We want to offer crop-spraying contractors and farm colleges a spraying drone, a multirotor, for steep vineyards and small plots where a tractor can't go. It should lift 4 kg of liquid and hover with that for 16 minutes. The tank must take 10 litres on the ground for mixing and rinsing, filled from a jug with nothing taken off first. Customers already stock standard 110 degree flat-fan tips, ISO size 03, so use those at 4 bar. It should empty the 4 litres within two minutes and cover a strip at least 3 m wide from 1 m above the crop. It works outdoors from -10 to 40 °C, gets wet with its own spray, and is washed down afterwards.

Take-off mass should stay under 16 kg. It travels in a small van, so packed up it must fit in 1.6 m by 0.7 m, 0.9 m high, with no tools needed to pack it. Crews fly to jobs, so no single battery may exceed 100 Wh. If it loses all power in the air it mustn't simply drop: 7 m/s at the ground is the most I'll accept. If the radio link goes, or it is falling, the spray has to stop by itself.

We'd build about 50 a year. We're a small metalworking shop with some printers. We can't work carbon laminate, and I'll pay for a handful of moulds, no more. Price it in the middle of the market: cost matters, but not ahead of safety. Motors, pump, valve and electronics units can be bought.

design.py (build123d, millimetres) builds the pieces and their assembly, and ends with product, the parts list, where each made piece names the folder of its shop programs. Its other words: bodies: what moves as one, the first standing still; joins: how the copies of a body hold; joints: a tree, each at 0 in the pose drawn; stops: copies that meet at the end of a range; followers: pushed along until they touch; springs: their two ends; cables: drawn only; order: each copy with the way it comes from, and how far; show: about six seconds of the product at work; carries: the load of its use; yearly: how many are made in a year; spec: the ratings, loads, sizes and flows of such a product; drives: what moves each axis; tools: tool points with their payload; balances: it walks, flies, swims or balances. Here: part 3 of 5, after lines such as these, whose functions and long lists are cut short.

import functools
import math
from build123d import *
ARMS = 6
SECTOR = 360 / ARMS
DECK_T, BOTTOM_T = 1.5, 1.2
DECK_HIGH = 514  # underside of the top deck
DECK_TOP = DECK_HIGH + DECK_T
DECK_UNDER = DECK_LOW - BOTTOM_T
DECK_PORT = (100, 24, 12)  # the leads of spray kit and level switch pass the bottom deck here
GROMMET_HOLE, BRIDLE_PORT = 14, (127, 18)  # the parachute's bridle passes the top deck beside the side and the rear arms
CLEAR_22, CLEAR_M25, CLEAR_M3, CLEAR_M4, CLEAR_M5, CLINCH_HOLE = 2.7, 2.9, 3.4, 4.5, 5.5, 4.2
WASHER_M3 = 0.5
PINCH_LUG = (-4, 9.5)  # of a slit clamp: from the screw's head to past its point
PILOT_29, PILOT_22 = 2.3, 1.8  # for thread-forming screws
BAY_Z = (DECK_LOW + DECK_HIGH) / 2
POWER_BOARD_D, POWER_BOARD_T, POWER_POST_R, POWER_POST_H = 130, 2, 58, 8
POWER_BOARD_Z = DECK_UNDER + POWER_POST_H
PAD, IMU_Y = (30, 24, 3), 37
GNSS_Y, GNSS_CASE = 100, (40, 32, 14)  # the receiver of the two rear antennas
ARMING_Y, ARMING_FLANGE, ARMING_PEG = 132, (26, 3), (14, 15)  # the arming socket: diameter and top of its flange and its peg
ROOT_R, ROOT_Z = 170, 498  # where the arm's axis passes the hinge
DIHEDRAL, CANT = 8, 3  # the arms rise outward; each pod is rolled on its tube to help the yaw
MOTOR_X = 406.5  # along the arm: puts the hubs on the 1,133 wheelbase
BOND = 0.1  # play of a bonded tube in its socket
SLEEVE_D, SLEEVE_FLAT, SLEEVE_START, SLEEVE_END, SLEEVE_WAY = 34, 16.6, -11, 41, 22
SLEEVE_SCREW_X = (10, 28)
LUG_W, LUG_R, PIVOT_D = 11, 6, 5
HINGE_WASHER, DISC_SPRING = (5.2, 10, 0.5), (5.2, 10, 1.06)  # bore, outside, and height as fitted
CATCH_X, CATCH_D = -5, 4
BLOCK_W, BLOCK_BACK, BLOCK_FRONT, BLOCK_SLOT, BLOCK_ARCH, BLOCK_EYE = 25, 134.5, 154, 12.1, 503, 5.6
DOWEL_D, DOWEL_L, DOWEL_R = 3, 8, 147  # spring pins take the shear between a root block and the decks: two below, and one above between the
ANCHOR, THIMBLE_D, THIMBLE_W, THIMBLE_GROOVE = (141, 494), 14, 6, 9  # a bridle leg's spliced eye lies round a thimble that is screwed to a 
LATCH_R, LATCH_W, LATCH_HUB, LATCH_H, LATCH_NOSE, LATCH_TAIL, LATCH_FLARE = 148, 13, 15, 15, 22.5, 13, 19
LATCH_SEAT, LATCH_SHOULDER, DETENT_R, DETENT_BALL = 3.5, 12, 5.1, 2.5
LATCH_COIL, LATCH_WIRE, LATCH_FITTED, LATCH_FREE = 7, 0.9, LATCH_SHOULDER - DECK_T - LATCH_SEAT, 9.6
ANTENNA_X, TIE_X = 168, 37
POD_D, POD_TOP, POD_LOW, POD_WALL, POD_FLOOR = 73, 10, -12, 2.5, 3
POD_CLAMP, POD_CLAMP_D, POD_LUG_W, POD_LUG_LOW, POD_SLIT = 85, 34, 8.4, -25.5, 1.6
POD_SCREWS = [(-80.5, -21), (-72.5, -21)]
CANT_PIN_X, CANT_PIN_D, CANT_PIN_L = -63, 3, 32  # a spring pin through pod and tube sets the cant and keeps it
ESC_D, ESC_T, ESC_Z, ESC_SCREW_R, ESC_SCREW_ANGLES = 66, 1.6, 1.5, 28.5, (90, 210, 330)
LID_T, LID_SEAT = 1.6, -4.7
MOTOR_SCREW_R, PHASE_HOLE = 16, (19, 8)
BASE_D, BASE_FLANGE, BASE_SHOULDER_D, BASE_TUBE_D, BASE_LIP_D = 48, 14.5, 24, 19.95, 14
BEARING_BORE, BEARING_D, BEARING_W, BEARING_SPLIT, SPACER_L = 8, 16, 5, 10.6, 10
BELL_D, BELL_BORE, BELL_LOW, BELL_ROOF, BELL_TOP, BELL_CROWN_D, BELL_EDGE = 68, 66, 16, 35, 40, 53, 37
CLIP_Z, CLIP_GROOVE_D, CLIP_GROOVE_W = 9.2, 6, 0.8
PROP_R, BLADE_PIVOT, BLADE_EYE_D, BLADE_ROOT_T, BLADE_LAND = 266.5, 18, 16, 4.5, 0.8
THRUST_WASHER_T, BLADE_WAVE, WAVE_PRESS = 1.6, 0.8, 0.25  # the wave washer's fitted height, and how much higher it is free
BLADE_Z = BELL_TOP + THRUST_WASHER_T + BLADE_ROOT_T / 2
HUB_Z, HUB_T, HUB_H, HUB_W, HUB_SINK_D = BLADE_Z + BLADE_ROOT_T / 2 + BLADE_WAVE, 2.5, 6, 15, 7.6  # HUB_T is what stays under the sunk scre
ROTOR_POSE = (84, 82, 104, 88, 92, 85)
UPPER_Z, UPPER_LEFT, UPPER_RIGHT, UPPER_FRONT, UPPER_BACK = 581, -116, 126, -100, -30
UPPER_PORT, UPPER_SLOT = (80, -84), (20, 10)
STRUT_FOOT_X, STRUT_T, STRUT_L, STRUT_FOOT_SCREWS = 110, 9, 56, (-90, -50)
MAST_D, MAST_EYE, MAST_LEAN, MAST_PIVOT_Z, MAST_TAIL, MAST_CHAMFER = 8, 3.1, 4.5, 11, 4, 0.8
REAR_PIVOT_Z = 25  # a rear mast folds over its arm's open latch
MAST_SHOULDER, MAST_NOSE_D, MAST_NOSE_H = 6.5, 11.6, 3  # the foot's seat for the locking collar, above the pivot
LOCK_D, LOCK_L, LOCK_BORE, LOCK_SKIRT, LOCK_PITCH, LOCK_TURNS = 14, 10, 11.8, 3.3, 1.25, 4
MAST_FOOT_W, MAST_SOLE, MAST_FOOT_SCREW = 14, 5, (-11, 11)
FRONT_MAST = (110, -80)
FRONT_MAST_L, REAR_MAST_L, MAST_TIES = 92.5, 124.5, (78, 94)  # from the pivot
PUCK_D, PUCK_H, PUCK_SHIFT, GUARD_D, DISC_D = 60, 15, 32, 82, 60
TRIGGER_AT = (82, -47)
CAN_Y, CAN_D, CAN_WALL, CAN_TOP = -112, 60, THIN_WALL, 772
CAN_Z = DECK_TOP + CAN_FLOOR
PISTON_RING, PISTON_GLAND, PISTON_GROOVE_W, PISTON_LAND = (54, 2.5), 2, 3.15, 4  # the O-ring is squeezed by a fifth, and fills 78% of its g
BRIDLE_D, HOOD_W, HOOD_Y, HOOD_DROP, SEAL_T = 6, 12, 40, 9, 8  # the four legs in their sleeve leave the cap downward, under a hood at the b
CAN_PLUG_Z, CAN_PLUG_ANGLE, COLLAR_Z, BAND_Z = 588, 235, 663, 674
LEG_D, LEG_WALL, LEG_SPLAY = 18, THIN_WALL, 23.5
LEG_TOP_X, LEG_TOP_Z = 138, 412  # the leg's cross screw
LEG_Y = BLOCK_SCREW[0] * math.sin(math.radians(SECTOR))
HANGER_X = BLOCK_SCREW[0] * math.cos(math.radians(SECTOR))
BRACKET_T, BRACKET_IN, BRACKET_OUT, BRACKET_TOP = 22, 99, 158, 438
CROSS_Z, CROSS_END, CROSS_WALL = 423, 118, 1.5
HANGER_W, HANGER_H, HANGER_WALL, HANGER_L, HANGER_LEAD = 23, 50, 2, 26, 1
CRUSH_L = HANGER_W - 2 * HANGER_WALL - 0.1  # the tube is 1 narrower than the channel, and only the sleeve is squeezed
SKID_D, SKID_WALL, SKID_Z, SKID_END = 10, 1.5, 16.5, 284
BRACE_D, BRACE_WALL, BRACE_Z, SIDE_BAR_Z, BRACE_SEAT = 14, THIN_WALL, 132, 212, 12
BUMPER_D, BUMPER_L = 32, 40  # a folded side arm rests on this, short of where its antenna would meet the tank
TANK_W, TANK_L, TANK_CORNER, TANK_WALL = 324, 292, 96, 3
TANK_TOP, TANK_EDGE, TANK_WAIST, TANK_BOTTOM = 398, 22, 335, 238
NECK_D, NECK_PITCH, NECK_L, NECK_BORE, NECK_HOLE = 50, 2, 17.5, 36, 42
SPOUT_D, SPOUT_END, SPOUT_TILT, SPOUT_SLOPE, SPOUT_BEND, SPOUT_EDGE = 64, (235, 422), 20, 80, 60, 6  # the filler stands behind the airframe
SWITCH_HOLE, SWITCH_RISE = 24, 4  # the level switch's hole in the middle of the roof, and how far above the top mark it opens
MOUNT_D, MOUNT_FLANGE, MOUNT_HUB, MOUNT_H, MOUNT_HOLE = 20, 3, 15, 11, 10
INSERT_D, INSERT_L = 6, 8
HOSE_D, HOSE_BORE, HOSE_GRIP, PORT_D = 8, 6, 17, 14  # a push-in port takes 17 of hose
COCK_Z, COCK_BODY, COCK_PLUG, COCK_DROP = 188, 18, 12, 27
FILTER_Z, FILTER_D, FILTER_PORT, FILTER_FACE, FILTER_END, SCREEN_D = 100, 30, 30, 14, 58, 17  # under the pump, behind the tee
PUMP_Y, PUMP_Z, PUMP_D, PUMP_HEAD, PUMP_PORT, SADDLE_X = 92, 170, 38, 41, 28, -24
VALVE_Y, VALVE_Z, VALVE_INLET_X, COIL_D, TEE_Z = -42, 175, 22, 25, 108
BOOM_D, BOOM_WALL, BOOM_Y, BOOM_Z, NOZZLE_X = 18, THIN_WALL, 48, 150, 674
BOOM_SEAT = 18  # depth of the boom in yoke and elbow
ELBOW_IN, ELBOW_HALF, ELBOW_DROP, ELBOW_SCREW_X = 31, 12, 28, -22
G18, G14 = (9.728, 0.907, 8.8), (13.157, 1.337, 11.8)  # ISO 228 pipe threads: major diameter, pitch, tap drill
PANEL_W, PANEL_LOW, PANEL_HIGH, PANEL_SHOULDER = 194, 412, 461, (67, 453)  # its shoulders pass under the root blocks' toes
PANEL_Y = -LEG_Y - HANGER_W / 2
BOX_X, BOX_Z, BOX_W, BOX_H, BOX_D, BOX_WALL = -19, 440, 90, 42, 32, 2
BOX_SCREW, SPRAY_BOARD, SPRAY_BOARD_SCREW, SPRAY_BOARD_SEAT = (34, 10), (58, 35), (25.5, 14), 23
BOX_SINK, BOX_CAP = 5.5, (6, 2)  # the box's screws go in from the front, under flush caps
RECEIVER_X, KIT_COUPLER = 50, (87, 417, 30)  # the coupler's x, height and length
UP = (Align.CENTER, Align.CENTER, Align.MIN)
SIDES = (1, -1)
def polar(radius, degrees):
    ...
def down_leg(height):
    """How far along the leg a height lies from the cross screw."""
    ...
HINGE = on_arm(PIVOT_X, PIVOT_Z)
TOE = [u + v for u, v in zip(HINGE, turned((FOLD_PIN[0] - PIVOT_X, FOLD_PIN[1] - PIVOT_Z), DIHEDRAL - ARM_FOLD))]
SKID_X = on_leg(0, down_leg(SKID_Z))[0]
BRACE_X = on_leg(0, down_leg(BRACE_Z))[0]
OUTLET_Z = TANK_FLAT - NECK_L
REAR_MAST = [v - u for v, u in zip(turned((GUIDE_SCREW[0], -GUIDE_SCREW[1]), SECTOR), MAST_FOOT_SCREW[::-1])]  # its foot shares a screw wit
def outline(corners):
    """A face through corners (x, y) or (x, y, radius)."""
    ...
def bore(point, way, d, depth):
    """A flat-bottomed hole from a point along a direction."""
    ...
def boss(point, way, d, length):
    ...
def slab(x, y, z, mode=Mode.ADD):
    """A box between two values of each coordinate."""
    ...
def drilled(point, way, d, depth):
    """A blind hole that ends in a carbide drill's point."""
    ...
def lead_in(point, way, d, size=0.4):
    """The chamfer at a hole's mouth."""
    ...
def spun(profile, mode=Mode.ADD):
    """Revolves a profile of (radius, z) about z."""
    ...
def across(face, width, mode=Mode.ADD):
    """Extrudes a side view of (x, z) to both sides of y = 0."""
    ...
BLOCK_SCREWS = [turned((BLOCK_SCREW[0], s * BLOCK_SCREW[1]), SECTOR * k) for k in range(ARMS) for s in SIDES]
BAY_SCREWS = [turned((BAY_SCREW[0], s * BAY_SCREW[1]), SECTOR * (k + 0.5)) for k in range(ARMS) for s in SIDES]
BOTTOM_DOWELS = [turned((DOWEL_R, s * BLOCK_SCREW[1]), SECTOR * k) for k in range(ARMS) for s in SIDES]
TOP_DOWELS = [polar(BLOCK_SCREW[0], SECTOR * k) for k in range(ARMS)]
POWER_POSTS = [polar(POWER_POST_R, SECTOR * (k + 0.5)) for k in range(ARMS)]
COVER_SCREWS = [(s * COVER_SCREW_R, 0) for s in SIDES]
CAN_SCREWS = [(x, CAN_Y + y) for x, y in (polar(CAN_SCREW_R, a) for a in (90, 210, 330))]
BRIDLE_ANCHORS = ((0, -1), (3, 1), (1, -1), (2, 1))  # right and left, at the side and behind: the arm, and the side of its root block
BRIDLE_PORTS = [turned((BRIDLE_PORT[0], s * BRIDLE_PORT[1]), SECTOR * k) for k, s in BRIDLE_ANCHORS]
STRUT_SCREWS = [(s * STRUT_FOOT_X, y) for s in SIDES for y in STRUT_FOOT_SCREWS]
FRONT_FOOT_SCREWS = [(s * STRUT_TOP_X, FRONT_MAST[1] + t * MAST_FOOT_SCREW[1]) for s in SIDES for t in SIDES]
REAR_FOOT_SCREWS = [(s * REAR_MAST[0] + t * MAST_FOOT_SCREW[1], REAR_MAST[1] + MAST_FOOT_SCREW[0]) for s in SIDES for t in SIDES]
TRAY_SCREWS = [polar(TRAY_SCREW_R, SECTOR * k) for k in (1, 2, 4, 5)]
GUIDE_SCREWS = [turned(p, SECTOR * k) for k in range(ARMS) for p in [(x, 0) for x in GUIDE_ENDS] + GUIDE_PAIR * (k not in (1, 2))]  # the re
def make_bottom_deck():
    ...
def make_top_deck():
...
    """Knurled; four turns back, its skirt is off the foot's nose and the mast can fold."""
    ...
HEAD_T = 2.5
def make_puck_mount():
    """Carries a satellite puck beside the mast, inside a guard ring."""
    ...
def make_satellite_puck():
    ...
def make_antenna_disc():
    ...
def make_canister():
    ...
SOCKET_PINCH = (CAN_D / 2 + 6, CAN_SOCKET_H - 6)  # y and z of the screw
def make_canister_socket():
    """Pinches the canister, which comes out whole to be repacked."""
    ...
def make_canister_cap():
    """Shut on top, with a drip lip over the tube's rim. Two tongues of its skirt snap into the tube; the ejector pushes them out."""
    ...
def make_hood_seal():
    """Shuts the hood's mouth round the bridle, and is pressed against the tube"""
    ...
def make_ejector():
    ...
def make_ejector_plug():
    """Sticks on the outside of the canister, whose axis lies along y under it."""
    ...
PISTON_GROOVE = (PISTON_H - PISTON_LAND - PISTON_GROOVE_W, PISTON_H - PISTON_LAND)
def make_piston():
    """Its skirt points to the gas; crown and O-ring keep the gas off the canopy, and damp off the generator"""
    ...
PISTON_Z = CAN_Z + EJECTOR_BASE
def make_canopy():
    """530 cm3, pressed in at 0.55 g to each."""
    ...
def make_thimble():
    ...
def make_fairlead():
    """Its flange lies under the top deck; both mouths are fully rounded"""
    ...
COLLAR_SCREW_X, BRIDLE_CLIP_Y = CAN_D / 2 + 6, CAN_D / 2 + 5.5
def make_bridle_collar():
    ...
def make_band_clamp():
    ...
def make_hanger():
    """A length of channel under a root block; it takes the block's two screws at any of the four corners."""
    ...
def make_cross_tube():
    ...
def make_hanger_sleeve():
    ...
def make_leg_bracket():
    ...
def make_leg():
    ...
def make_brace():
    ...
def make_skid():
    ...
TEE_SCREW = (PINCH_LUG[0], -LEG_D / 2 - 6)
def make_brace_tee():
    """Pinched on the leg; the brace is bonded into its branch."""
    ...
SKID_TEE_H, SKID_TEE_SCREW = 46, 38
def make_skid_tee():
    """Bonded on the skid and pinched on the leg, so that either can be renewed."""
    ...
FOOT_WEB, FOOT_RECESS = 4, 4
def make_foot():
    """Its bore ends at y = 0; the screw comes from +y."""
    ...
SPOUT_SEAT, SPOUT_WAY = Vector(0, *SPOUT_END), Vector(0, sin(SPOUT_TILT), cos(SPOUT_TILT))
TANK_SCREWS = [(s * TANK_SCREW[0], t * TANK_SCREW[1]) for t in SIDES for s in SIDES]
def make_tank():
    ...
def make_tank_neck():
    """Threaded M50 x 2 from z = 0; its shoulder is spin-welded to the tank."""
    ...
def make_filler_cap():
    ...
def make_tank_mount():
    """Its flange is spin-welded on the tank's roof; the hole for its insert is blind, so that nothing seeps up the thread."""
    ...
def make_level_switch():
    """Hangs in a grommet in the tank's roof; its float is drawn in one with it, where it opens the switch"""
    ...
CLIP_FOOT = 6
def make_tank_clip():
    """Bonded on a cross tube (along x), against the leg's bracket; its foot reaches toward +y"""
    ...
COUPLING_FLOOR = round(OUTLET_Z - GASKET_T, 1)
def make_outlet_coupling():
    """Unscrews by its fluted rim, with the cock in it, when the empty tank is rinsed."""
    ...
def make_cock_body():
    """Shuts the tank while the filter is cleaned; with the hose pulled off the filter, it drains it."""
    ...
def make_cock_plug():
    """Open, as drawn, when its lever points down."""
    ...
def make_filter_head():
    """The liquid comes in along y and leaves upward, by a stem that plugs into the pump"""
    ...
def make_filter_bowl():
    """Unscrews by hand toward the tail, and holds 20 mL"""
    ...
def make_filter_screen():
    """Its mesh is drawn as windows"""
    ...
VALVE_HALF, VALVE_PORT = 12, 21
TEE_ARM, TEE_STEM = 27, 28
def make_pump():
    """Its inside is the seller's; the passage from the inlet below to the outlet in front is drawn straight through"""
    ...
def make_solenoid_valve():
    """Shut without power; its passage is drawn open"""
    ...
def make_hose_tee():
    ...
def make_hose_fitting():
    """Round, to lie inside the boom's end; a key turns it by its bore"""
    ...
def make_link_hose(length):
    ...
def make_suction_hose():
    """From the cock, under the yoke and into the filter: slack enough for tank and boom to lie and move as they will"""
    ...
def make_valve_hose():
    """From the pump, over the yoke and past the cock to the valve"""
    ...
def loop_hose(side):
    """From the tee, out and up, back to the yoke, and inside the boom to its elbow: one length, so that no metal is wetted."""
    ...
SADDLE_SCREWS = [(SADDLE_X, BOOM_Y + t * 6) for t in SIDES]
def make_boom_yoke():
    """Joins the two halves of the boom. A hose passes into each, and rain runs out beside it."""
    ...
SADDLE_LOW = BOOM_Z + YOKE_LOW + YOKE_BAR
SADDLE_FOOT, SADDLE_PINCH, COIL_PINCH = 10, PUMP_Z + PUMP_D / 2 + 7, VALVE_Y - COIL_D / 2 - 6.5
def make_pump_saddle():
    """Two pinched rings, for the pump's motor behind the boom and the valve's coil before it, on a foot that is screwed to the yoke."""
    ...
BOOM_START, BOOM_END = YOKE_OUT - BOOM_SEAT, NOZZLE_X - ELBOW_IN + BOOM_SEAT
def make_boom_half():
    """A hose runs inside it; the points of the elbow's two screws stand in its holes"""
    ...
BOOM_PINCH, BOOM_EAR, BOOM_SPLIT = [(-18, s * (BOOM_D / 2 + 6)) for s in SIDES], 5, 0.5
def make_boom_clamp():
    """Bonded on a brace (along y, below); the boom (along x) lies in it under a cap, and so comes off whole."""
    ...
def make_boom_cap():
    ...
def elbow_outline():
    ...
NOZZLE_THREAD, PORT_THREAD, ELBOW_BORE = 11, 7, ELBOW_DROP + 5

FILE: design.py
def make_boom_elbow():
    with BuildPart() as elbow:
        across(elbow_outline(), 2 * ELBOW_HALF)
        bore((-ELBOW_IN, 0, 0), (1, 0, 0), BOOM_D + BOND, BOOM_SEAT)
        lead_in((-ELBOW_IN, 0, 0), (1, 0, 0), BOOM_D + BOND)
        bore((-ELBOW_IN, 0, 0), (1, 0, 0), G18[0], BOOM_SEAT + PORT_THREAD)
        bore((-ELBOW_IN, 0, 0), (1, 0, 0), G18[2], ELBOW_IN - 1)
        bore((ELBOW_SCREW_X, -ELBOW_HALF, 0), (0, 1, 0), 2.5, 2 * ELBOW_HALF)
        bore((0, 0, -ELBOW_DROP), (0, 0, 1), G14[0], NOZZLE_THREAD)
        drilled((0, 0, -ELBOW_DROP), (0, 0, 1), G14[2], ELBOW_BORE)
    return elbow.part


HOLDER_L, CAP_L = 33, 22


def make_nozzle_holder():
    """G1/4 above, the diaphragm check valve at its side, a quarter-turn stem below."""
    with BuildPart() as holder:
        spun([(0, 9), (G14[0] / 2, 9), (G14[0] / 2, 0), (11, 0), (11, -HOLDER_L), (8, -HOLDER_L), (8, -HOLDER_L - 13), (0, -HOLDER_L - 13)])
        valve = [(0, 0), (0, 10.5), (13, 10.5), (13, 15.5, 1), (24, 15.5, 3), (39, 6.5, 2), (39, 0)]
        revolve(Pos(0, 0, -17) * outline(valve), Axis((0, 0, -17), (1, 0, 0)))
        bore((0, 0, 9), (0, 0, -1), HOSE_BORE, 60)
    return holder.part


def make_nozzle_cap():
    with BuildPart() as cap:
        spun([(8, 0), (12.5, 0), (13, -13, 3), (9, -CAP_L, 1.5), (5.5, -CAP_L), (5.5, -16), (8, -16)])
        for s in SIDES:
            across(outline([(s * 11, -2), (s * 15.5, -3, 1), (s * 15.5, -11, 2), (s * 11, -15)]), 4)
    return cap.part


def make_spray_tip():
    """ISO 10625 flat fan, size 03, with the standard 15 mm flange."""
    with BuildPart() as tip:
        spun([(0, -13), (7.5, -13), (7.5, -16), (5.4, -16), (5.4, -28, 3), (0, -28)])
        bore((0, 0, -13), (0, 0, -1), 4, 12)
        bore((0, 0, -13), (0, 0, -1), 1.4, 15)
        slab((-6, 6), (-0.5, 0.5), (-28, -26.5), Mode.SUBTRACT)
    return tip.part


# ================================================================ spray controller
BOX_SCREWS = [(s * BOX_SCREW[0], t * BOX_SCREW[1]) for s in SIDES for t in SIDES]
SPRAY_BOARD_SCREWS = [(s * SPRAY_BOARD_SCREW[0], t * SPRAY_BOARD_SCREW[1]) for s in SIDES for t in SIDES]
PANEL_PORT = (BOX_X, 444, GROMMET_HOLE)  # the leads come through the panel here


def make_front_panel():
    """Lies in the plane of x and height, and shuts the control box from behind."""
    with BuildPart() as panel:
        with BuildSketch():
            side = [(PANEL_W / 2, PANEL_LOW, 4), (PANEL_W / 2, PANEL_SHOULDER[1], 4), (*PANEL_SHOULDER, 2), (PANEL_SHOULDER[0], PANEL_HIGH, 3)]
            add(outline(side + [(-x, z, r) for x, z, r in reversed(side)]))
            with Locations([(s * HANGER_X, CROSS_Z) for s in SIDES]):
                Circle(CLEAR_M4 / 2, mode=Mode.SUBTRACT)
            with Locations([(BOX_X + x, BOX_Z + y) for x, y in BOX_SCREWS]):
                Circle(CLINCH_HOLE / 2, mode=Mode.SUBTRACT)
            with Locations(PANEL_PORT[:2]):
                Circle(PANEL_PORT[2] / 2, mode=Mode.SUBTRACT)
        extrude(amount=DECK_T)
    return panel.part


def make_control_box():
    """A cup with its mouth at z = 0. It comes off forward with the board in it; the leads have the slack for that behind the panel."""
    with BuildPart() as box:
        with BuildSketch():
            RectangleRounded(BOX_W, BOX_H, 2.5)
        extrude(amount=BOX_D)
        chamfer(box.faces().sort_by(Axis.Z)[-1].edges(), 0.6)
        with BuildSketch():
            RectangleRounded(BOX_W - 2 * BOX_WALL, BOX_H - 2 * BOX_WALL, 1)
        extrude(amount=BOX_D - BOX_WALL, mode=Mode.SUBTRACT)
        for x, y in BOX_SCREWS:
            boss((x, y, 0), (0, 0, 1), 9, BOX_D - 1)
            bore((x, y, 0), (0, 0, 1), CLEAR_M3, BOX_D)
            bore((x, y, BOX_D), (0, 0, -1), BOX_CAP[0], BOX_SINK)
        for x, y in SPRAY_BOARD_SCREWS:
            boss((x, y, SPRAY_BOARD_SEAT), (0, 0, 1), 5.5, BOX_D - 1 - SPRAY_BOARD_SEAT)
            bore((x, y, SPRAY_BOARD_SEAT), (0, 0, 1), PILOT_22, 6.5)
    return box.part


def make_spray_board():
    with BuildPart() as board:
        with BuildSketch():
            RectangleRounded(*SPRAY_BOARD, 2)
            with Locations(SPRAY_BOARD_SCREWS):
                Circle(1.35, mode=Mode.SUBTRACT)
        extrude(amount=ESC_T)
    return board.part


PHASE_LEAD, PHASE_WAYS = 2.6, [(-0.8, 1.35), (1.5, 0), (-0.8, -1.35)]


def make_motor_grommet():
    """Closes on the three phase leads, so that what runs through the motor stays out of the pod."""
    r = PHASE_HOLE[1] / 2
    with BuildPart() as grommet:
        spun([(0, POD_TOP), (r, POD_TOP), (r, BASE_FLANGE), (r + 1, BASE_FLANGE), (r + 1, BASE_FLANGE + 1), (0, BASE_FLANGE + 1)])
        for x, y in PHASE_WAYS:
            bore((x, y, POD_TOP), (0, 0, 1), PHASE_LEAD, BASE_FLANGE)
    return grommet.part


def make_grommet(hole=PANEL_PORT[2], sheet=DECK_T):
    r = hole / 2
    with BuildPart() as grommet:
        spun([(r - 1.8, -1.5), (r + 1, -1.5), (r + 1, 0), (r, 0), (r, sheet), (r + 1, sheet), (r + 1, sheet + 1.5), (r - 1.8, sheet + 1.5)])
    return grommet.part


def make_edge_grommet(hole, sheet=DECK_T):
    """Lines a slot in a deck that lies on z = 0"""
    lip, way = offset(hole, 1), offset(hole, -1)
    with BuildPart() as grommet:
        extrude(Pos(0, 0, -1) * lip, sheet + 2)
        extrude(lip - hole, sheet, mode=Mode.SUBTRACT)
        extrude(way, sheet + 1, both=True, mode=Mode.SUBTRACT)
    return grommet.part


LEADS_OUT, LEADS_R, LEG_TIE = 12, 3.3, -130  # where the pump's and the valve's leads are tied
COUPLER_D, COUPLER_L, COUPLER_X = 9, 36, (-126, -182)  # the pump's and the valve's, tied to the boom's front
COUPLER_OUT = (BOOM_D + COUPLER_D) / 2


def make_screw_cap():
    d, h = BOX_CAP[0] + 0.1, BOX_CAP[1]
    with BuildPart() as cap:
        spun([(0, 0), (d / 2, 0), (d / 2, 0.4 - h), (d / 2 - 0.4, -h), (d / 2 - 0.8, -h), (d / 2 - 0.8, -0.8), (0, -0.8)])
    return cap.part


def make_lead_coupler():
    with BuildPart() as coupler:
        Cylinder(COUPLER_D / 2, COUPLER_L)
        chamfer(coupler.edges().filter_by(GeomType.CIRCLE), 2)
    return coupler.part


def make_lead_tie(d=LEG_D, out=LEADS_OUT, leads=LEADS_R, tail=0):
    """Round a tube along z, and the leads on its +x side."""
    with BuildPart() as tie:
        with BuildSketch():
            with Locations((0, d / 2)):
                Rectangle(min(6, d / 2), 4, align=(Align.CENTER, Align.MIN))
                Rectangle(1, 4 + tail, align=(Align.CENTER, Align.MIN))
            for band, mode in ((1, Mode.ADD), (0, Mode.SUBTRACT)):
                touch = math.degrees(math.acos((d / 2 - leads) / out))
                (x, y), (u, v) = polar(d / 2 + band, touch), polar(leads + band, touch)
                Circle(d / 2 + band, mode=mode)
                with Locations((out, 0)):
                    Circle(leads + band, mode=mode)
                add(outline([(x, -y), (out + u, -v), (out + u, v), (x, y)]), mode=mode)
        extrude(amount=min(2, d / 6), both=True)
    return tie.part


# ================================================================ standard parts
HEADS = {"cap": {3: (5.5, 3, 2.5), 4: (7, 4, 3), 5: (8.5, 5, 4)}, "button": {2.5: (4.7, 1.4, 1.5), 3: (5.7, 1.65, 2), 4: (7.6, 2.2, 2.5), 5: (9.5, 2.75, 3)}, "pan": {2.2: (4.2, 1.8, 1.6), 2.9: (5.5, 2.4, 2.2)}}


def make_screw(kind, d, length):
    head, high, key = HEADS[kind][d]
    crown = {"cap": [(head / 2, high - 0.3), (head / 2 - 0.3, high)], "button": [(head / 2, 0.3), (0.4 * head, 0.65 * high), (0.24 * head, high)], "pan": [(head / 2, 0.55 * high), (0.33 * head, high)]}[kind]
    point = [(0.12 * d, -length), (d / 2, 0.8 * d - length)] if kind == "pan" else [(0.39 * d, -length), (d / 2, 0.12 * d - length)]
    with BuildPart() as screw:
        spun([(0, -length), *point, (d / 2, 0), (head / 2, 0), *crown, (0, high)])
        with BuildSketch(Plane.XY.offset(high)):
            if kind == "pan":
                with PolarLocations(0, 2, 0, 180):
                    Rectangle(key * 1.2, 0.6)
            else:
                RegularPolygon(key / 2, 6, major_radius=False)
        extrude(amount=-0.55 * high, mode=Mode.SUBTRACT)
    return screw.part


def make_shoulder_screw(shoulder, length, d, thread):
    head, high = shoulder + 3.5, 0.7 * shoulder
    with BuildPart() as screw:
        spun([(0, -length - thread), (d / 2 - 0.4, -length - thread), (d / 2, 0.4 - length - thread), (d / 2, -length), (shoulder / 2 - 0.02, -length), (shoulder / 2 - 0.02, 0), (head / 2, 0), (head / 2, high), (0, high)])
        with BuildSketch(Plane.XY.offset(high)):
            RegularPolygon((shoulder / 2 + 0.5) / 2, 6, major_radius=False)
        extrude(amount=-0.6 * high, mode=Mode.SUBTRACT)
    return screw.part


def make_lock_nut(d):
    flats, hexagon, high = {3: (5.5, 2.4, 4), 4: (7, 3.2, 5)}[d]
    with BuildPart() as nut:
        with BuildSketch():
            RegularPolygon(flats / 2, 6, major_radius=False)
        extrude(amount=hexagon)
        Cylinder(0.47 * flats, high, align=UP)
        Hole(d / 2)
    return nut.part


def make_clinch_nut():
    with BuildPart() as nut:
        spun([(1.5, -0.9), (CLINCH_HOLE / 2, -0.9), (CLINCH_HOLE / 2, 0), (3.15, 0), (3.15, 1.5), (1.5, 1.5)])
    return nut.part


def make_shaft_clip():
    with BuildPart() as clip:
        add(ring(CLIP_GROOVE_D, 12, 0.7))
        extrude(outline([(0, -2.6), (3, -2.6), (7, -4.5), (7, 4.5), (3, 2.6), (0, 2.6)]), 0.7, mode=Mode.SUBTRACT)
    return clip.part


def make_wave_washer(bore_d, outer_d, thick, fitted):
    """One wave, drawn at its free height."""
    r, wave = outer_d / 2, fitted + WAVE_PRESS - thick
    with BuildPart() as washer:
        with BuildSketch(Plane.XZ):
            with BuildLine():
                for z in (0, thick):
                    ThreePointArc((-r - 0.1, z), (0, z + wave), (r + 0.1, z))
                for s in SIDES:
                    Line((s * (r + 0.1), 0), (s * (r + 0.1), thick))
            make_face()
        extrude(amount=outer_d, both=True)
        Cylinder(r, outer_d, mode=Mode.INTERSECT)
        Hole(bore_d / 2)
    return washer.part


def make_spring_pin(d, length):
    """ISO 8752, drawn as it sits; free, it is 0.4 larger than its hole."""
    r, wall = d / 2 + 0.02, d / 5
    with BuildPart() as pin:
        spun([(r - wall, 0), (r - 0.3, 0), (r, 0.7), (r, length - 0.7), (r - 0.3, length), (r - wall, length)])
        slab((-d, 0), (-0.1, 0.1), (0, length), Mode.SUBTRACT)
    return pin.part


def make_dowel_pin(d, length):
    with BuildPart() as pin:
        Cylinder(d / 2, length, align=UP)
        chamfer(pin.edges().filter_by(GeomType.CIRCLE), 0.3)
    return pin.part


def make_tank_insert():
    with BuildPart() as insert:
        spun([(2.5, 0), (INSERT_D / 2, 0), (INSERT_D / 2, -INSERT_L), (2.5, -INSERT_L)])
    return insert.part


def make_latch_spring():
    return ring(LATCH_COIL - 2 * LATCH_WIRE, LATCH_COIL, LATCH_FITTED)


# ================================================================ places
ALL = range(ARMS)
SIDE_ARMS, FRONT_ARMS = (0, 3), (4, 5)
CCW_ARMS, CW_ARMS = (0, 2, 4), (1, 3, 5)
HANGER_ARMS = (1, 2, 4, 5)
CORNERS = [(1, 1), (-1, 1), (-1, -1), (1, -1)]  # signs of x and y, in the order of HANGER_ARMS
FLIP = Rot(180, 0, 0)
TO_Y, TO_MINUS_Y, TO_X, TO_MINUS_X = Rot(-90, 0, 0), Rot(90, 0, 0), Rot(0, 90, 0), Rot(0, -90, 0)  # turn z that way


def spoke(k):
    return Rot(0, 0, SECTOR * k)


def bay_at(k):
    return Rot(0, 0, SECTOR * (k + 0.5)) * Pos(0, 0, BAY_Z)


def arm_at(k):
    return spoke(k) * Pos(ROOT_R, 0, ROOT_Z) * Rot(0, -DIHEDRAL, 0)


def pod_at(k):
    return arm_at(k) * Pos(MOTOR_X, 0, 0) * Rot(CANT if k in CCW_ARMS else -CANT, 0, 0)


def rotor_at(k):
    return pod_at(k) * Rot(0, 0, ROTOR_POSE[k])


def blade_at(k, n):
    return rotor_at(k) * Rot(0, 0, 180 * n) * Pos(BLADE_PIVOT, 0, 0)


def hinge_at(k):
    return spoke(k) * Pos(HINGE[0], 0, HINGE[1])


def latch_at(k):
    return spoke(k) * Pos(LATCH_R, 0, DECK_TOP)


def anchor_at(k, side):
    return spoke(k) * Pos(ANCHOR[0], side * BLOCK_W / 2, ANCHOR[1]) * Rot(-90 * side, 0, 0)


def handed(side):
    """Turns what is drawn for the right side to the left."""
    return Rot(0, 0, 0 if side > 0 else 180)


def leg_at(side, end, height=LEG_TOP_Z):
    return Pos(0, end * LEG_Y, 0) * handed(side) * Pos(LEG_TOP_X, 0, LEG_TOP_Z) * Rot(0, -LEG_SPLAY, 0) * Pos(0, 0, down_leg(height))

BRACES = [(1, BRACE_Z), (-1, BRACE_Z), (-1, SIDE_BAR_Z)]


def tee_at(side, end, height):
    return leg_at(side, end, height) * handed(-side * end)


def skid_tee_at(side, end):
    return leg_at(side, end, SKID_Z) * handed(-side * end)


def boom_at(side, x):
    return Pos(side * x, BOOM_Y, BOOM_Z) * handed(side)


def foot_at(side, end):
    return Pos(side * SKID_X, end * SKID_END, SKID_Z) * handed(end)


MAST_FEET = [Pos(s * FRONT_MAST[0], FRONT_MAST[1], UPPER_Z + DECK_T) * handed(s) for s in SIDES] + [Pos(s * REAR_MAST[0], REAR_MAST[1], DECK_TOP) * Rot(0, 0, 90) for s in SIDES]
MAST_PIVOTS = [place * Pos(0, 0, MAST_PIVOT_Z if m < 2 else REAR_PIVOT_Z) for m, place in enumerate(MAST_FEET)]


def mast_at(m):
    return MAST_PIVOTS[m] * Rot(0, MAST_LEAN, 0)


def mast_head_at(m):
    return mast_at(m) * Pos(0, 0, FRONT_MAST_L if m < 2 else REAR_MAST_L) * Rot(0, -MAST_LEAN, 0)


CAN_AT = Pos(0, CAN_Y, 0)
PANEL_AT = Pos(0, PANEL_Y, 0) * TO_MINUS_Y
BOX_AT = PANEL_AT * Pos(BOX_X, BOX_Z, DECK_T)
SPRAY_BOARD_AT = BOX_AT * Pos(0, 0, SPRAY_BOARD_SEAT) * FLIP
TRAY_TOP = DECK_TOP + DECK_T
FILTER_AT = Pos(0, PUMP_Y, FILTER_Z)
FILLER_AT = Pos(SPOUT_SEAT) * Rot(-SPOUT_TILT, 0, 0) * Pos(0, 0, NECK_L)
RECEIVER_AT = PANEL_AT * Pos(RECEIVER_X, 446, DECK_T)
OUTLET_HOSE = (TEE_Z + TEE_STEM - HOSE_GRIP, VALVE_Z - VALVE_PORT + HOSE_GRIP)
PAD_PLACES = [(-16, 0), (16, 0), (0, IMU_Y), (0, -IMU_Y)]


def esc_at(k):
    """The board hangs in the pod with its parts toward the grille."""
    return pod_at(k) * Pos(0, 0, ESC_Z + ESC_T) * Rot(0, 0, 180) * FLIP


if __name__ == "__main__":
    root_block, root_sleeve, lead_guide, arm_latch, pod, pod_lid = make_root_block(), make_root_sleeve(), make_lead_guide(), make_arm_latch(), make_pod(), make_pod_lid()
    lamp_window, speed_controller, motor_base, stator, magnet_ring = make_lamp_window(), make_speed_controller(), make_motor_base(), make_stator(), make_magnet_ring()
    motor_bell, motor_shaft, bearing_spacer, shaft_clip, hub_plate, blade_bush = make_motor_bell(), make_motor_shaft(), make_bearing_spacer(), make_shaft_clip(), make_hub_plate(), make_blade_bush()
    battery_bay, battery, battery_socket, damping_pad, catch_pin = make_battery_bay(), make_battery(), make_battery_socket(), make_damping_pad(), make_spring_pin(CATCH_D, 12)
    antenna_clip, stub_antenna, cable_tie, mast_foot, front_mast, rear_mast = make_antenna_clip(), make_stub_antenna(), make_cable_tie(), make_mast_foot(), make_front_mast(), make_rear_mast()
    puck_mount, satellite_puck, antenna_disc, patch_antenna, inertial_unit = make_puck_mount(), make_satellite_puck(), make_antenna_disc(), module(30, 30, 5), module(34, 26, 19)
    hanger, cross_tube, leg_bracket, leg, brace, skid, foot = make_hanger(), make_cross_tube(), make_leg_bracket(), make_leg(), make_brace(), make_skid(), make_foot()
    brace_tee, skid_tee, tank_clip, tank_mount, hose_fitting = make_brace_tee(), make_skid_tee(), make_tank_clip(), make_tank_mount(), make_hose_fitting()
    arm_tube_ccw, arm_tube_cw, cant_pin, mast_collar, boom_cap = make_arm_tube_ccw(), make_arm_tube_cw(), make_spring_pin(CANT_PIN_D, CANT_PIN_L), make_mast_collar(), make_boom_cap()
    fibre_washer, disc_springs, detent_ball, bumper = ring(*HINGE_WASHER), ring(*DISC_SPRING), Sphere(DETENT_BALL / 2), ring(BRACE_D, BUMPER_D, BUMPER_L)
    tank_insert, washer_m5, mast_tie = make_tank_insert(), ring(5.3, 10, 1), make_lead_tie(MAST_D, MAST_D / 2 + 1.2, 1.1, 8)
    boom_half, boom_clamp, boom_elbow, nozzle_holder, nozzle_cap, spray_tip = make_boom_half(), make_boom_clamp(), make_boom_elbow(), make_nozzle_holder(), make_nozzle_cap(), make_spray_tip()
    outer_ring, inner_ring = ring(BEARING_SPLIT + 0.1, BEARING_D, BEARING_W), ring(BEARING_BORE, BEARING_SPLIT, BEARING_W)
    thrust_washer, blade_spring, latch_spring, plain_washer = ring(6.4, 12, THRUST_WASHER_T), make_wave_washer(6.2, 12, 0.4, BLADE_WAVE), make_latch_spring(), ring(4.3, 9, 0.8)
    standoff, tube_insert, clinch_nut, nut_m3, nut_m4 = ring(3, CLINCH_HOLE, POWER_POST_H), ring(4, SKID_D - 2 * SKID_WALL, 10), make_clinch_nut(), make_lock_nut(3), make_lock_nut(4)
    hinge_pivot, latch_pivot = make_shoulder_screw(PIVOT_D, BLOCK_W, 4, 8), make_shoulder_screw(4, LATCH_SHOULDER, 3, 7)
    cap_3x8, cap_3x14, cap_3x16, cap_3x20 = (make_screw("cap", 3, length) for length in (8, 14, 16, 20))
    cap_4x10, cap_4x14, cap_4x30, cap_4x35 = (make_screw("cap", 4, length) for length in (10, 14, 30, 35))
    cap_5x14, button_25x4, button_3x6, button_3x8 = make_screw("cap", 5, 14), make_screw("button", 2.5, 4), make_screw("button", 3, 6), make_screw("button", 3, 8)
    pan_22x6, pan_22x13 = make_screw("pan", 2.2, 6.5), make_screw("pan", 2.2, 13)
    pan_29x6, pan_29x9, pan_29x13 = (make_screw("pan", 2.9, length) for length in (6.5, 9.5, 13))
    motor_grommet, strain_relief, washer_m3, hanger_sleeve, lead_tie = make_motor_grommet(), ring(6.2, SLEEVE_WAY, 3.2), ring(3.2, 7, WASHER_M3), make_hanger_sleeve(), make_lead_tie()
    grommet, antenna_grommet = make_grommet(), make_edge_grommet(SlotOverall(*UPPER_SLOT))
    bearing_heights = (POD_TOP, BASE_SEAT - BEARING_W)
    dowel, fold_pin, thimble, fairlead, screw_cap = make_spring_pin(DOWEL_D, DOWEL_L), make_dowel_pin(PIVOT_D, FOLD_PIN_L), make_thimble(), make_fairlead(), make_screw_cap()
    cap_3x30, button_5x12, lead_coupler, coupler_tie = make_screw("cap", 3, 30), make_screw("button", 5, 12), make_lead_coupler(), make_lead_tie(BOOM_D, COUPLER_OUT, COUPLER_D / 2)

    assembly = Compound(children=[
        Pos(0, 0, DECK_UNDER) * make_bottom_deck(),  # Bottom deck-1
        Pos(0, 0, DECK_HIGH) * make_top_deck(),  # Top deck-1
        *[spoke(k) * Pos(0, 0, DECK_HIGH) * lead_guide for k in ALL],  # Lead guide
        *[Pos(x, y, DECK_TOP) * pan_29x6 for x, y in GUIDE_SCREWS],  # Guide screw
        *[spoke(k) * root_block for k in ALL],  # Root block
        *[Pos(x, y, DECK_UNDER) * dowel for x, y in BOTTOM_DOWELS],  # Bottom dowel
        *[Pos(x, y, DECK_TOP - DOWEL_L) * dowel for x, y in TOP_DOWELS],  # Top dowel
        *[spoke(k) * Pos(TOE[0], -BLOCK_W / 2, TOE[1]) * TO_Y * fold_pin for k in ALL],  # Fold stop pin
        *[Pos(x, y, DECK_TOP) * cap_3x8 for x, y in BLOCK_SCREWS],  # Top block screw with thread lock
        *[Pos(*BLOCK_SCREWS[2 * k + n], DECK_UNDER - HANGER_WALL * (k in HANGER_ARMS)) * FLIP * cap_3x8 for k in ALL for n in (0, 1)],  # Bottom block screw with thread lock
        *[bay_at(k) * battery_bay for k in ALL],  # Battery bay
        *[Pos(x, y, DECK_TOP) * pan_22x6 for x, y in BAY_SCREWS],  # Top bay screw
        *[Pos(x, y, DECK_UNDER) * FLIP * pan_22x6 for x, y in BAY_SCREWS],  # Bottom bay screw
        *[bay_at(k) * battery_socket for k in ALL],  # Battery socket
        *[bay_at(k) * battery for k in ALL],  # Battery
        *[Pos(x, y, DECK_UNDER) * standoff for x, y in POWER_POSTS],  # Board standoff
        Pos(0, 0, POWER_BOARD_Z) * make_power_board(),  # Power board-1
        *[Pos(x, y, POWER_BOARD_Z + POWER_BOARD_T) * button_3x8 for x, y in POWER_POSTS],  # Power board screw
        Pos(0, 0, DECK_TOP) * make_controller_tray(),  # Controller tray-1
        *[Pos(x, y, TRAY_TOP) * button_3x6 for x, y in TRAY_SCREWS],  # Tray screw
        Pos(0, 0, DECK_TOP) * FLIP * module(48, 68, 18),  # Radio unit-1
        *[Pos(x, y, TRAY_TOP) * damping_pad for x, y in PAD_PLACES],  # Damping pad
        Pos(0, 0, TRAY_TOP + PAD[2]) * make_flight_controller(),  # Flight controller-1
        *[Pos(0, s * IMU_Y, TRAY_TOP + PAD[2]) * inertial_unit for s in SIDES],  # Inertial unit
        Pos(0, GNSS_Y, DECK_TOP) * module(*GNSS_CASE),  # Satellite receiver-1
        Pos(0, ARMING_Y, DECK_TOP) * make_arming_socket(),  # Arming socket-1
        Pos(0, ARMING_Y, DECK_TOP) * make_arming_plug(),  # Arming plug-1
        Pos(0, 0, DECK_TOP) * make_top_cover(),  # Top cover-1
        *[Pos(x, y, DECK_HIGH) * FLIP * clinch_nut for x, y in COVER_SCREWS + TRAY_SCREWS],  # Clinch nut
        *[Pos(x, y, DECK_TOP + 3) * button_3x8 for x, y in COVER_SCREWS],  # Cover screw

        *[latch_at(k) * arm_latch for k in ALL],  # Arm latch
        *[latch_at(k) * Pos(0, s * DETENT_R, DETENT_BALL / 2 - DECK_T) * detent_ball for k in ALL for s in SIDES],  # Detent ball
        *[latch_at(k) * Pos(0, 0, LATCH_SEAT) * latch_spring for k in ALL],  # Latch spring
        *[latch_at(k) * Pos(0, 0, LATCH_SEAT + LATCH_FITTED) * latch_pivot for k in ALL],  # Latch pivot
        *[hinge_at(k) * Pos(0, -BLOCK_W / 2 - DISC_SPRING[2], 0) * TO_MINUS_Y * hinge_pivot for k in ALL],  # Hinge pivot
        *[hinge_at(k) * Pos(0, -BLOCK_W / 2, 0) * TO_MINUS_Y * disc_springs for k in ALL],  # Hinge disc springs
        *[hinge_at(k) * Pos(0, s * LUG_W / 2, 0) * Rot(-90 * s, 0, 0) * fibre_washer for k in ALL for s in SIDES],  # Hinge friction washer
        *[hinge_at(k) * Pos(0, BLOCK_W / 2, 0) * TO_Y * plain_washer for k in ALL],  # Hinge washer
        *[hinge_at(k) * Pos(0, BLOCK_W / 2 + 0.8, 0) * TO_Y * nut_m4 for k in ALL],  # Hinge nut
        *[arm_at(k) * root_sleeve for k in ALL],  # Root sleeve
        *[arm_at(k) * Pos(CATCH_X, 0, SLEEVE_WAY / 2) * catch_pin for k in ALL],  # Catch pin
        *[arm_at(k) * Pos(SLEEVE_START + 1, 0, 0) * TO_X * strain_relief for k in ALL],  # Strain relief
        *[arm_at(k) * arm_tube_ccw for k in CCW_ARMS],  # Arm tube CCW
        *[arm_at(k) * arm_tube_cw for k in CW_ARMS],  # Arm tube CW
        *[arm_at(k) * Pos(x, s * SLEEVE_FLAT, 0) * Rot(-90 * s, 0, 0) * button_25x4 for k in ALL for s in SIDES for x in SLEEVE_SCREW_X],  # Sleeve screw
        *[arm_at(k) * Pos(ANTENNA_X, 0, 0) * antenna_clip for k in SIDE_ARMS],  # Antenna clip
        *[arm_at(k) * Pos(ANTENNA_X, 0, 0) * stub_antenna for k in SIDE_ARMS],  # Stub antenna
        *[arm_at(k) * Pos(TIE_X, 0, 0) * cable_tie for k in SIDE_ARMS],  # Cable tie

        *[pod_at(k) * pod for k in ALL if k not in FRONT_ARMS],  # Black pod
        *[pod_at(k) * pod for k in FRONT_ARMS],  # Red pod
        *[pod_at(k) * pod_lid for k in ALL if k not in FRONT_ARMS],  # Black pod lid
        *[pod_at(k) * pod_lid for k in FRONT_ARMS],  # Red pod lid
        *[pod_at(k) * lamp_window for k in ALL],  # Lamp window
        *[pod_at(k) * Pos(CANT_PIN_X, -CANT_PIN_L / 2, 0) * TO_Y * cant_pin for k in ALL],  # Cant pin
        *[pod_at(k) * Pos(x, -POD_LUG_W / 2, z) * TO_MINUS_Y * cap_3x14 for k in ALL for x, z in POD_SCREWS],  # Pod clamp screw
        *[pod_at(k) * Pos(x, POD_LUG_W / 2, z) * TO_Y * nut_m3 for k in ALL for x, z in POD_SCREWS],  # Pod clamp nut
        *[esc_at(k) * speed_controller for k in ALL],  # Speed controller
        *[pod_at(k) * Pos(x, y, LID_SEAT) * FLIP * pan_22x13 for k in ALL for x, y in ESC_SCREWS],  # Lid screw
        *[pod_at(k) * motor_base for k in ALL],  # Motor base
        *[pod_at(k) * Pos(x, y, POD_TOP - POD_FLOOR) * FLIP * washer_m3 for k in ALL for x, y in MOTOR_SCREWS],  # Motor washer
        *[pod_at(k) * Pos(x, y, POD_TOP - POD_FLOOR - WASHER_M3) * FLIP * button_3x8 for k in ALL for x, y in MOTOR_SCREWS],  # Motor screw
        *[pod_at(k) * Pos(PHASE_HOLE[0], 0, 0) * motor_grommet for k in ALL],  # Motor grommet
        *[pod_at(k) * stator for k in ALL],  # Motor stator
        *[pod_at(k) * Pos(0, 0, z) * outer_ring for k in ALL for z in bearing_heights],  # Bearing outer ring
        *[pod_at(k) * Pos(0, 0, z) * inner_ring for k in ALL for z in bearing_heights],  # Bearing inner ring
        *[pod_at(k) * Pos(0, 0, POD_TOP + BEARING_W) * bearing_spacer for k in ALL],  # Bearing spacer
        *[rotor_at(k) * motor_shaft for k in ALL],  # Motor shaft
        *[rotor_at(k) * Pos(0, 0, CLIP_Z) * shaft_clip for k in ALL],  # Shaft clip
        *[rotor_at(k) * motor_bell for k in ALL],  # Motor bell
        *[rotor_at(k) * magnet_ring for k in ALL],  # Motor magnet ring
        *[rotor_at(k) * Pos(0, 0, HUB_Z) * hub_plate for k in ALL],  # Hub plate
        *[rotor_at(k) * Pos(0, 0, HUB_Z + HUB_T) * cap_4x10 for k in ALL],  # Hub screw with thread lock
        *[blade_at(k, n) * Pos(0, 0, BELL_TOP) * blade_bush for k in ALL for n in (0, 1)],  # Blade bush
        *[blade_at(k, n) * Pos(0, 0, BELL_TOP) * thrust_washer for k in ALL for n in (0, 1)],  # Friction washer
        *[blade_at(k, n) * Pos(0, 0, HUB_Z - BLADE_WAVE - WAVE_PRESS) * blade_spring for k in ALL for n in (0, 1)],  # Pivot wave washer
        *[blade_at(k, n) * Pos(0, 0, HUB_Z + HUB_T) * cap_4x14 for k in ALL for n in (0, 1)],  # Pivot screw
        *[blade_at(k, n) * Pos(0, 0, BLADE_Z) * make_blade_ccw() for k in CCW_ARMS for n in (0, 1)],  # Propeller blade CCW
        *[blade_at(k, n) * Pos(0, 0, BLADE_Z) * make_blade_cw() for k in CW_ARMS for n in (0, 1)],  # Propeller blade CW

        Pos(STRUT_FOOT_X, STRUT_Y, DECK_TOP) * make_right_strut(),  # Right strut-1
        Pos(-STRUT_FOOT_X, STRUT_Y, DECK_TOP) * make_left_strut(),  # Left strut-1
        *[Pos(x, y, DECK_HIGH) * FLIP * pan_29x9 for x, y in STRUT_SCREWS],  # Strut screw
        Pos(0, 0, UPPER_Z) * make_upper_deck(),  # Upper deck-1
        Pos(0, UPPER_BACK, UPPER_Z) * make_edge_trim(),  # Edge trim-1
        *[place * mast_foot for place in MAST_FEET[:2]],  # Mast foot
        *[place * make_rear_mast_foot() for place in MAST_FEET[2:]],  # Rear mast foot
        *[Pos(x, y, UPPER_Z + DECK_T + MAST_SOLE) * pan_29x13 for x, y in FRONT_FOOT_SCREWS],  # Front foot screw
        *[Pos(x, y, DECK_TOP + MAST_SOLE) * pan_29x13 for x, y in REAR_FOOT_SCREWS],  # Rear foot screw
        *[place * Pos(0, s * MAST_FOOT_W / 2, 0) * Rot(-90 * s, 0, 0) * washer_m3 for place in MAST_PIVOTS for s in SIDES],  # Mast washer
        *[place * Pos(0, -MAST_FOOT_W / 2 - WASHER_M3, 0) * TO_MINUS_Y * cap_3x20 for place in MAST_PIVOTS],  # Mast screw
        *[place * Pos(0, MAST_FOOT_W / 2 + WASHER_M3, 0) * TO_Y * nut_m3 for place in MAST_PIVOTS],  # Mast nut
        *[mast_at(m) * front_mast for m in (0, 1)],  # Front mast
        *[mast_at(m) * rear_mast for m in (2, 3)],  # Rear mast
        *[mast_at(m) * Pos(0, 0, MAST_SHOULDER) * mast_collar for m in range(len(MAST_FEET))],  # Mast collar
        *[mast_at(m) * Pos(0, 0, z) * (Rot(0, 0, 180) if m == 3 else Rot(0, 180, 0)) * mast_tie for m in (2, 3) for z in MAST_TIES],  # Mast tie
        *[mast_head_at(m) * puck_mount for m in (0, 1)],  # Puck mount
        *[mast_head_at(m) * Pos(PUCK_SHIFT, 0, HEAD_T) * satellite_puck for m in (0, 1)],  # Satellite puck
        *[mast_head_at(m) * antenna_disc for m in (2, 3)],  # Antenna disc
        *[mast_head_at(m) * Pos(0, 0, HEAD_T) * patch_antenna for m in (2, 3)],  # Patch antenna
        Pos(*TRIGGER_AT, UPPER_Z + DECK_T) * module(58, 28, 25),  # Parachute trigger-1
        CAN_AT * Pos(0, 0, DECK_TOP) * make_canister_socket(),  # Canister socket-1
        *[Pos(x, y, DECK_HIGH) * FLIP * pan_29x9 for x, y in CAN_SCREWS],  # Canister screw
        CAN_AT * Pos(PINCH_LUG[0], SOCKET_PINCH[0], DECK_TOP + SOCKET_PINCH[1]) * TO_MINUS_X * pan_29x13,  # Socket pinch screw-1
        CAN_AT * make_canister(),  # Canister-1
        CAN_AT * Pos(0, 0, CAN_Z) * make_ejector(),  # Ejector-1
        CAN_AT * Rot(0, 0, CAN_PLUG_ANGLE + 90) * Pos(0, -CAN_D / 2, CAN_PLUG_Z) * TO_MINUS_Y * make_ejector_plug(),  # Ejector plug-1
        CAN_AT * Pos(0, 0, PISTON_Z) * make_piston(),  # Ejector piston-1
        CAN_AT * Pos(0, 0, PISTON_Z + sum(PISTON_GROOVE) / 2) * Torus(sum(PISTON_RING) / 2, PISTON_RING[1] / 2),  # Piston O-ring-1
        CAN_AT * make_canopy(),  # Canopy-1
        CAN_AT * Pos(0, 0, CAN_TOP) * make_canister_cap(),  # Canister cap-1
        CAN_AT * Pos(0, 0, CAN_TOP - HOOD_DROP) * make_hood_seal(),  # Hood seal-1
        CAN_AT * Pos(0, 0, COLLAR_Z) * make_bridle_collar(),  # Bridle collar-1
        CAN_AT * Pos(COLLAR_SCREW_X, PINCH_LUG[0], COLLAR_Z) * TO_MINUS_Y * pan_29x13,  # Collar screw-1
        CAN_AT * Pos(0, 0, BAND_Z) * Rot(0, 0, 35) * make_band_clamp(),  # Band clamp-1
        *[anchor_at(k, s) * thimble for k, s in BRIDLE_ANCHORS],  # Bridle thimble
        *[anchor_at(k, s) * Pos(0, 0, THIMBLE_W) * button_5x12 for k, s in BRIDLE_ANCHORS],  # Thimble screw with thread lock
        *[Pos(x, y, DECK_HIGH) * fairlead for x, y in BRIDLE_PORTS],  # Bridle fairlead

        *[Pos(s * HANGER_X, t * LEG_Y, DECK_UNDER) * hanger for s, t in CORNERS],  # Hanger
        *[Pos(s * HANGER_X, t * (LEG_Y + HANGER_W / 2 + DECK_T * (t < 0)), CROSS_Z) * Rot(-90 * t, 0, 0) * cap_4x35 for s, t in CORNERS],  # Hanger bolt
        *[Pos(s * HANGER_X, t * (LEG_Y - HANGER_W / 2), CROSS_Z) * Rot(90 * t, 0, 0) * nut_m4 for s, t in CORNERS],  # Hanger nut
        *[Pos(0, t * LEG_Y, CROSS_Z) * TO_X * cross_tube for t in SIDES],  # Cross tube
        *[Pos(s * HANGER_X, t * LEG_Y - CRUSH_L / 2, CROSS_Z) * TO_Y * hanger_sleeve for s, t in CORNERS],  # Hanger sleeve
        *[Pos(0, t * LEG_Y, 0) * handed(s) * leg_bracket for s, t in CORNERS],  # Leg bracket
        *[leg_at(s, t) * leg for s, t in CORNERS],  # Leg
        *[Pos(s * LEG_TOP_X, t * (LEG_Y + BRACKET_T / 2), LEG_TOP_Z) * Rot(-90 * t, 0, 0) * cap_4x30 for s, t in CORNERS],  # Leg bolt
        *[Pos(s * LEG_TOP_X, t * (LEG_Y - BRACKET_T / 2), LEG_TOP_Z) * Rot(90 * t, 0, 0) * nut_m4 for s, t in CORNERS],  # Leg nut
        *[tee_at(s, t, z) * brace_tee for s, z in BRACES for t in SIDES],  # Brace tee
        *[tee_at(s, t, z) * Pos(*TEE_SCREW, 0) * TO_MINUS_X * pan_29x13 for s, z in BRACES for t in SIDES],  # Tee screw
        *[leg_at(s, 0, z) * TO_Y * brace for s, z in BRACES],  # Brace
        *[Pos(s * BRACE_X, -BUMPER_L / 2, BRACE_Z) * TO_Y * bumper for s in SIDES],  # Arm bumper
        *[skid_tee_at(s, t) * skid_tee for s, t in CORNERS],  # Skid tee
        *[skid_tee_at(s, t) * Pos(*TEE_SCREW, SKID_TEE_SCREW) * TO_MINUS_X * pan_29x13 for s, t in CORNERS],  # Skid tee screw
        *[Pos(s * SKID_X, 0, SKID_Z) * TO_Y * skid for s in SIDES],  # Skid
        *[foot_at(s, t) * TO_MINUS_Y * tube_insert for s, t in CORNERS],  # Skid insert
        *[foot_at(s, t) * foot for s, t in CORNERS],  # Foot
        *[foot_at(s, t) * Pos(0, FOOT_WEB, 0) * TO_Y * cap_4x14 for s, t in CORNERS],  # Foot screw

        Location() * make_tank(),  # Tank-1
        *[place * make_tank_neck() for place in (Pos(0, 0, OUTLET_Z), FILLER_AT * FLIP)],  # Tank neck
        FILLER_AT * make_filler_cap(),  # Filler cap-1
        Pos(0, 0, TANK_TOP - TANK_WALL) * make_grommet(SWITCH_HOLE, TANK_WALL),  # Switch grommet-1
        Pos(0, 0, TANK_TOP) * make_level_switch(),  # Level switch-1
        *[Pos(x, y, TANK_TOP) * tank_mount for x, y in TANK_SCREWS],  # Tank mount
        *[Pos(x, y, TANK_TOP + MOUNT_H) * tank_insert for x, y in TANK_SCREWS],  # Tank insert
        *[Pos(x, math.copysign(LEG_Y, y), CROSS_Z) * handed(-y) * tank_clip for x, y in TANK_SCREWS],  # Tank clip
        *[Pos(x, y, TANK_TOP + MOUNT_H + CLIP_FOOT) * washer_m5 for x, y in TANK_SCREWS],  # Tank washer
        *[Pos(x, y, TANK_TOP + MOUNT_H + CLIP_FOOT + 1) * cap_5x14 for x, y in TANK_SCREWS],  # Tank screw
        Pos(0, 0, COUPLING_FLOOR) * ring(NECK_BORE - 2, NECK_D - 2, 2),  # Outlet gasket-1
        Location() * make_outlet_coupling(),  # Outlet coupling-1
        Pos(0, 0, COCK_Z) * make_cock_body(),  # Cock body-1
        Pos(0, 0, COCK_Z) * make_cock_plug(),  # Cock plug-1
        Location() * make_suction_hose(),  # Inlet hose-1
        FILTER_AT * make_filter_head(),  # Filter head-1
        FILTER_AT * TO_Y * make_filter_bowl(),  # Filter bowl-1
        FILTER_AT * TO_Y * make_filter_screen(),  # Filter screen-1
        Pos(0, PUMP_Y, PUMP_Z) * make_pump(),  # Pump-1
        Pos(SADDLE_X, 0, 0) * make_pump_saddle(),  # Pump saddle-1
        *[place * pan_29x13 for place in (Pos(SADDLE_X, PUMP_Y - PINCH_LUG[0], SADDLE_PINCH) * TO_Y, Pos(SADDLE_X, COIL_PINCH, VALVE_Z - PINCH_LUG[0]))],  # Saddle pinch screw
        *[Pos(x, y, SADDLE_LOW + SADDLE_FOOT) * cap_3x16 for x, y in SADDLE_SCREWS],  # Saddle screw
        Location() * make_valve_hose(),  # Valve hose-1
        Pos(0, VALVE_Y, VALVE_Z) * make_solenoid_valve(),  # Solenoid valve-1
        Pos(0, VALVE_Y, OUTLET_HOSE[0]) * make_link_hose(OUTLET_HOSE[1] - OUTLET_HOSE[0]),  # Outlet hose-1
        Pos(0, VALVE_Y, TEE_Z) * make_hose_tee(),  # Hose tee-1
        Location() * loop_hose(1),  # Right hose-1
        Location() * loop_hose(-1),  # Left hose-1
        *[boom_at(s, BOOM_END) * TO_MINUS_X * hose_fitting for s in SIDES],  # Hose fitting

        Pos(0, BOOM_Y, BOOM_Z) * make_boom_yoke(),  # Boom yoke-1
        *[boom_at(s, 0) * TO_X * boom_half for s in SIDES],  # Boom half
        *[boom_at(s, BRACE_X) * boom_clamp for s in SIDES],  # Boom clamp
        *[boom_at(s, BRACE_X) * boom_cap for s in SIDES],  # Boom cap
        *[boom_at(s, BRACE_X) * Pos(x, y, BOOM_EAR) * pan_29x13 for s in SIDES for x, y in BOOM_PINCH],  # Boom clamp screw
        *[boom_at(s, NOZZLE_X) * boom_elbow for s in SIDES],  # Boom elbow
        *[boom_at(s, NOZZLE_X) * Pos(ELBOW_SCREW_X, t * ELBOW_HALF, 0) * Rot(-90 * t, 0, 0) * button_25x4 for s in SIDES for t in SIDES],  # Elbow screw
        *[boom_at(s, NOZZLE_X) * Pos(0, 0, -ELBOW_DROP) * nozzle_holder for s in SIDES],  # Nozzle holder
        *[boom_at(s, NOZZLE_X) * Pos(0, 0, -ELBOW_DROP - HOLDER_L) * nozzle_cap for s in SIDES],  # Nozzle cap
        *[boom_at(s, NOZZLE_X) * Pos(0, 0, -ELBOW_DROP - HOLDER_L) * spray_tip for s in SIDES],  # Spray tip

        PANEL_AT * make_front_panel(),  # Front panel-1
        PANEL_AT * Pos(*PANEL_PORT[:2], 0) * grommet,  # Grommet-1
        *[BOX_AT * Pos(x, y, -DECK_T) * FLIP * clinch_nut for x, y in BOX_SCREWS],  # Panel nut
        *[Pos(s * UPPER_PORT[0], UPPER_PORT[1], UPPER_Z) * antenna_grommet for s in SIDES],  # Antenna grommet
        spoke(5) * Pos(DECK_PORT[0], 0, DECK_UNDER) * make_edge_grommet(SlotOverall(*DECK_PORT[1:]), BOTTOM_T),  # Port grommet-1
        leg_at(-1, -1) * Pos(0, 0, LEG_TIE) * lead_tie,  # Lead tie-1
        *[Pos(x, BOOM_Y - COUPLER_OUT, BOOM_Z) * TO_X * lead_coupler for x in COUPLER_X],  # Lead coupler
        *[Pos(x, BOOM_Y, BOOM_Z) * TO_X * Rot(0, 0, -90) * coupler_tie for x in COUPLER_X],  # Coupler tie
        BOX_AT * make_control_box(),  # Control box-1
        *[BOX_AT * Pos(x, y, BOX_D - BOX_SINK) * cap_3x30 for x, y in BOX_SCREWS],  # Box screw
        *[BOX_AT * Pos(x, y, BOX_D) * screw_cap for x, y in BOX_SCREWS],  # Screw cap
        SPRAY_BOARD_AT * make_spray_board(),  # Spray board-1
        *[SPRAY_BOARD_AT * Pos(x, y, ESC_T) * pan_22x6 for x, y in SPRAY_BOARD_SCREWS],  # Spray board screw
        RECEIVER_AT * module(36, 26, 14),  # Spray receiver-1
        PANEL_AT * Pos(*KIT_COUPLER[:2], DECK_T) * module(12, KIT_COUPLER[2], 8, 2),  # Kit coupler-1
    ])


# ================================================================ the product
ALLOY, HARD_ALLOY, STAINLESS = "aluminium 6061-T6", "aluminium 7075-T6", "stainless steel 303"
ANODISED = "#252623 anodised"
BLACK, RED, WHITE, NATURAL = "#262826 plastic", "#9b2226 plastic", "#d9dadd plastic", "#b9bab6 plastic"
A4, BLACK_STAINLESS = "stainless steel 316", "black stainless steel"


def made(folder, material, finish, **more):
    return {"folder": folder, "material": material, "finish": finish, **more}


def bought(name, material, finish, grams, **more):
    return {"bought": name, "material": material, "finish": finish, "grams": grams, **more}


def screw(name, finish=BLACK_STAINLESS):
    """Fasteners work in the mist of the spray and are washed: all are stainless, machine screws A4-80."""
    return {"bought": name, "material": A4, "finish": finish}


def thread(male, size, start, end):
    return {"male": male, "d": size[0], "pitch": size[1], "from": list(start), "to": list(end)}


NOZZLE = "spray nozzle G1/4 with diaphragm check valve, EPDM seals, quarter-turn cap and ISO 10625 tip 110-03"
MOTOR = "frameless outrunner motor 6010 (wound stator and magnet ring), 130 rpm/V, 48 V 700 W, sensorless"
NECK = (NECK_D, NECK_PITCH)
COCK = "quarter-turn cock G1/4 x 8 mm push-in, with EPDM seals"
FILTER = "angle suction filter, 50 mesh, with screw-off bowl, EPDM seal, 8 mm push-in inlet and 8 mm stem outlet"
ARMING = "magnetic key switch, sealed, with two reed contacts in series, lead and snap-on magnet cap"
MAST_SCREW = (MAST_D, LOCK_PITCH)
PIECES = {
    "Bottom deck": made("bottom_deck", ALLOY, ANODISED),
    "Top deck": made("top_deck", ALLOY, ANODISED),
    "Controller tray": made("controller_tray", ALLOY, ANODISED),
    "Lead guide": made("lead_guide", "ASA", BLACK),
    "Root block": made("root_block", ALLOY, ANODISED),
    "Battery bay": made("battery_bay", "PC-ABS V0", BLACK),
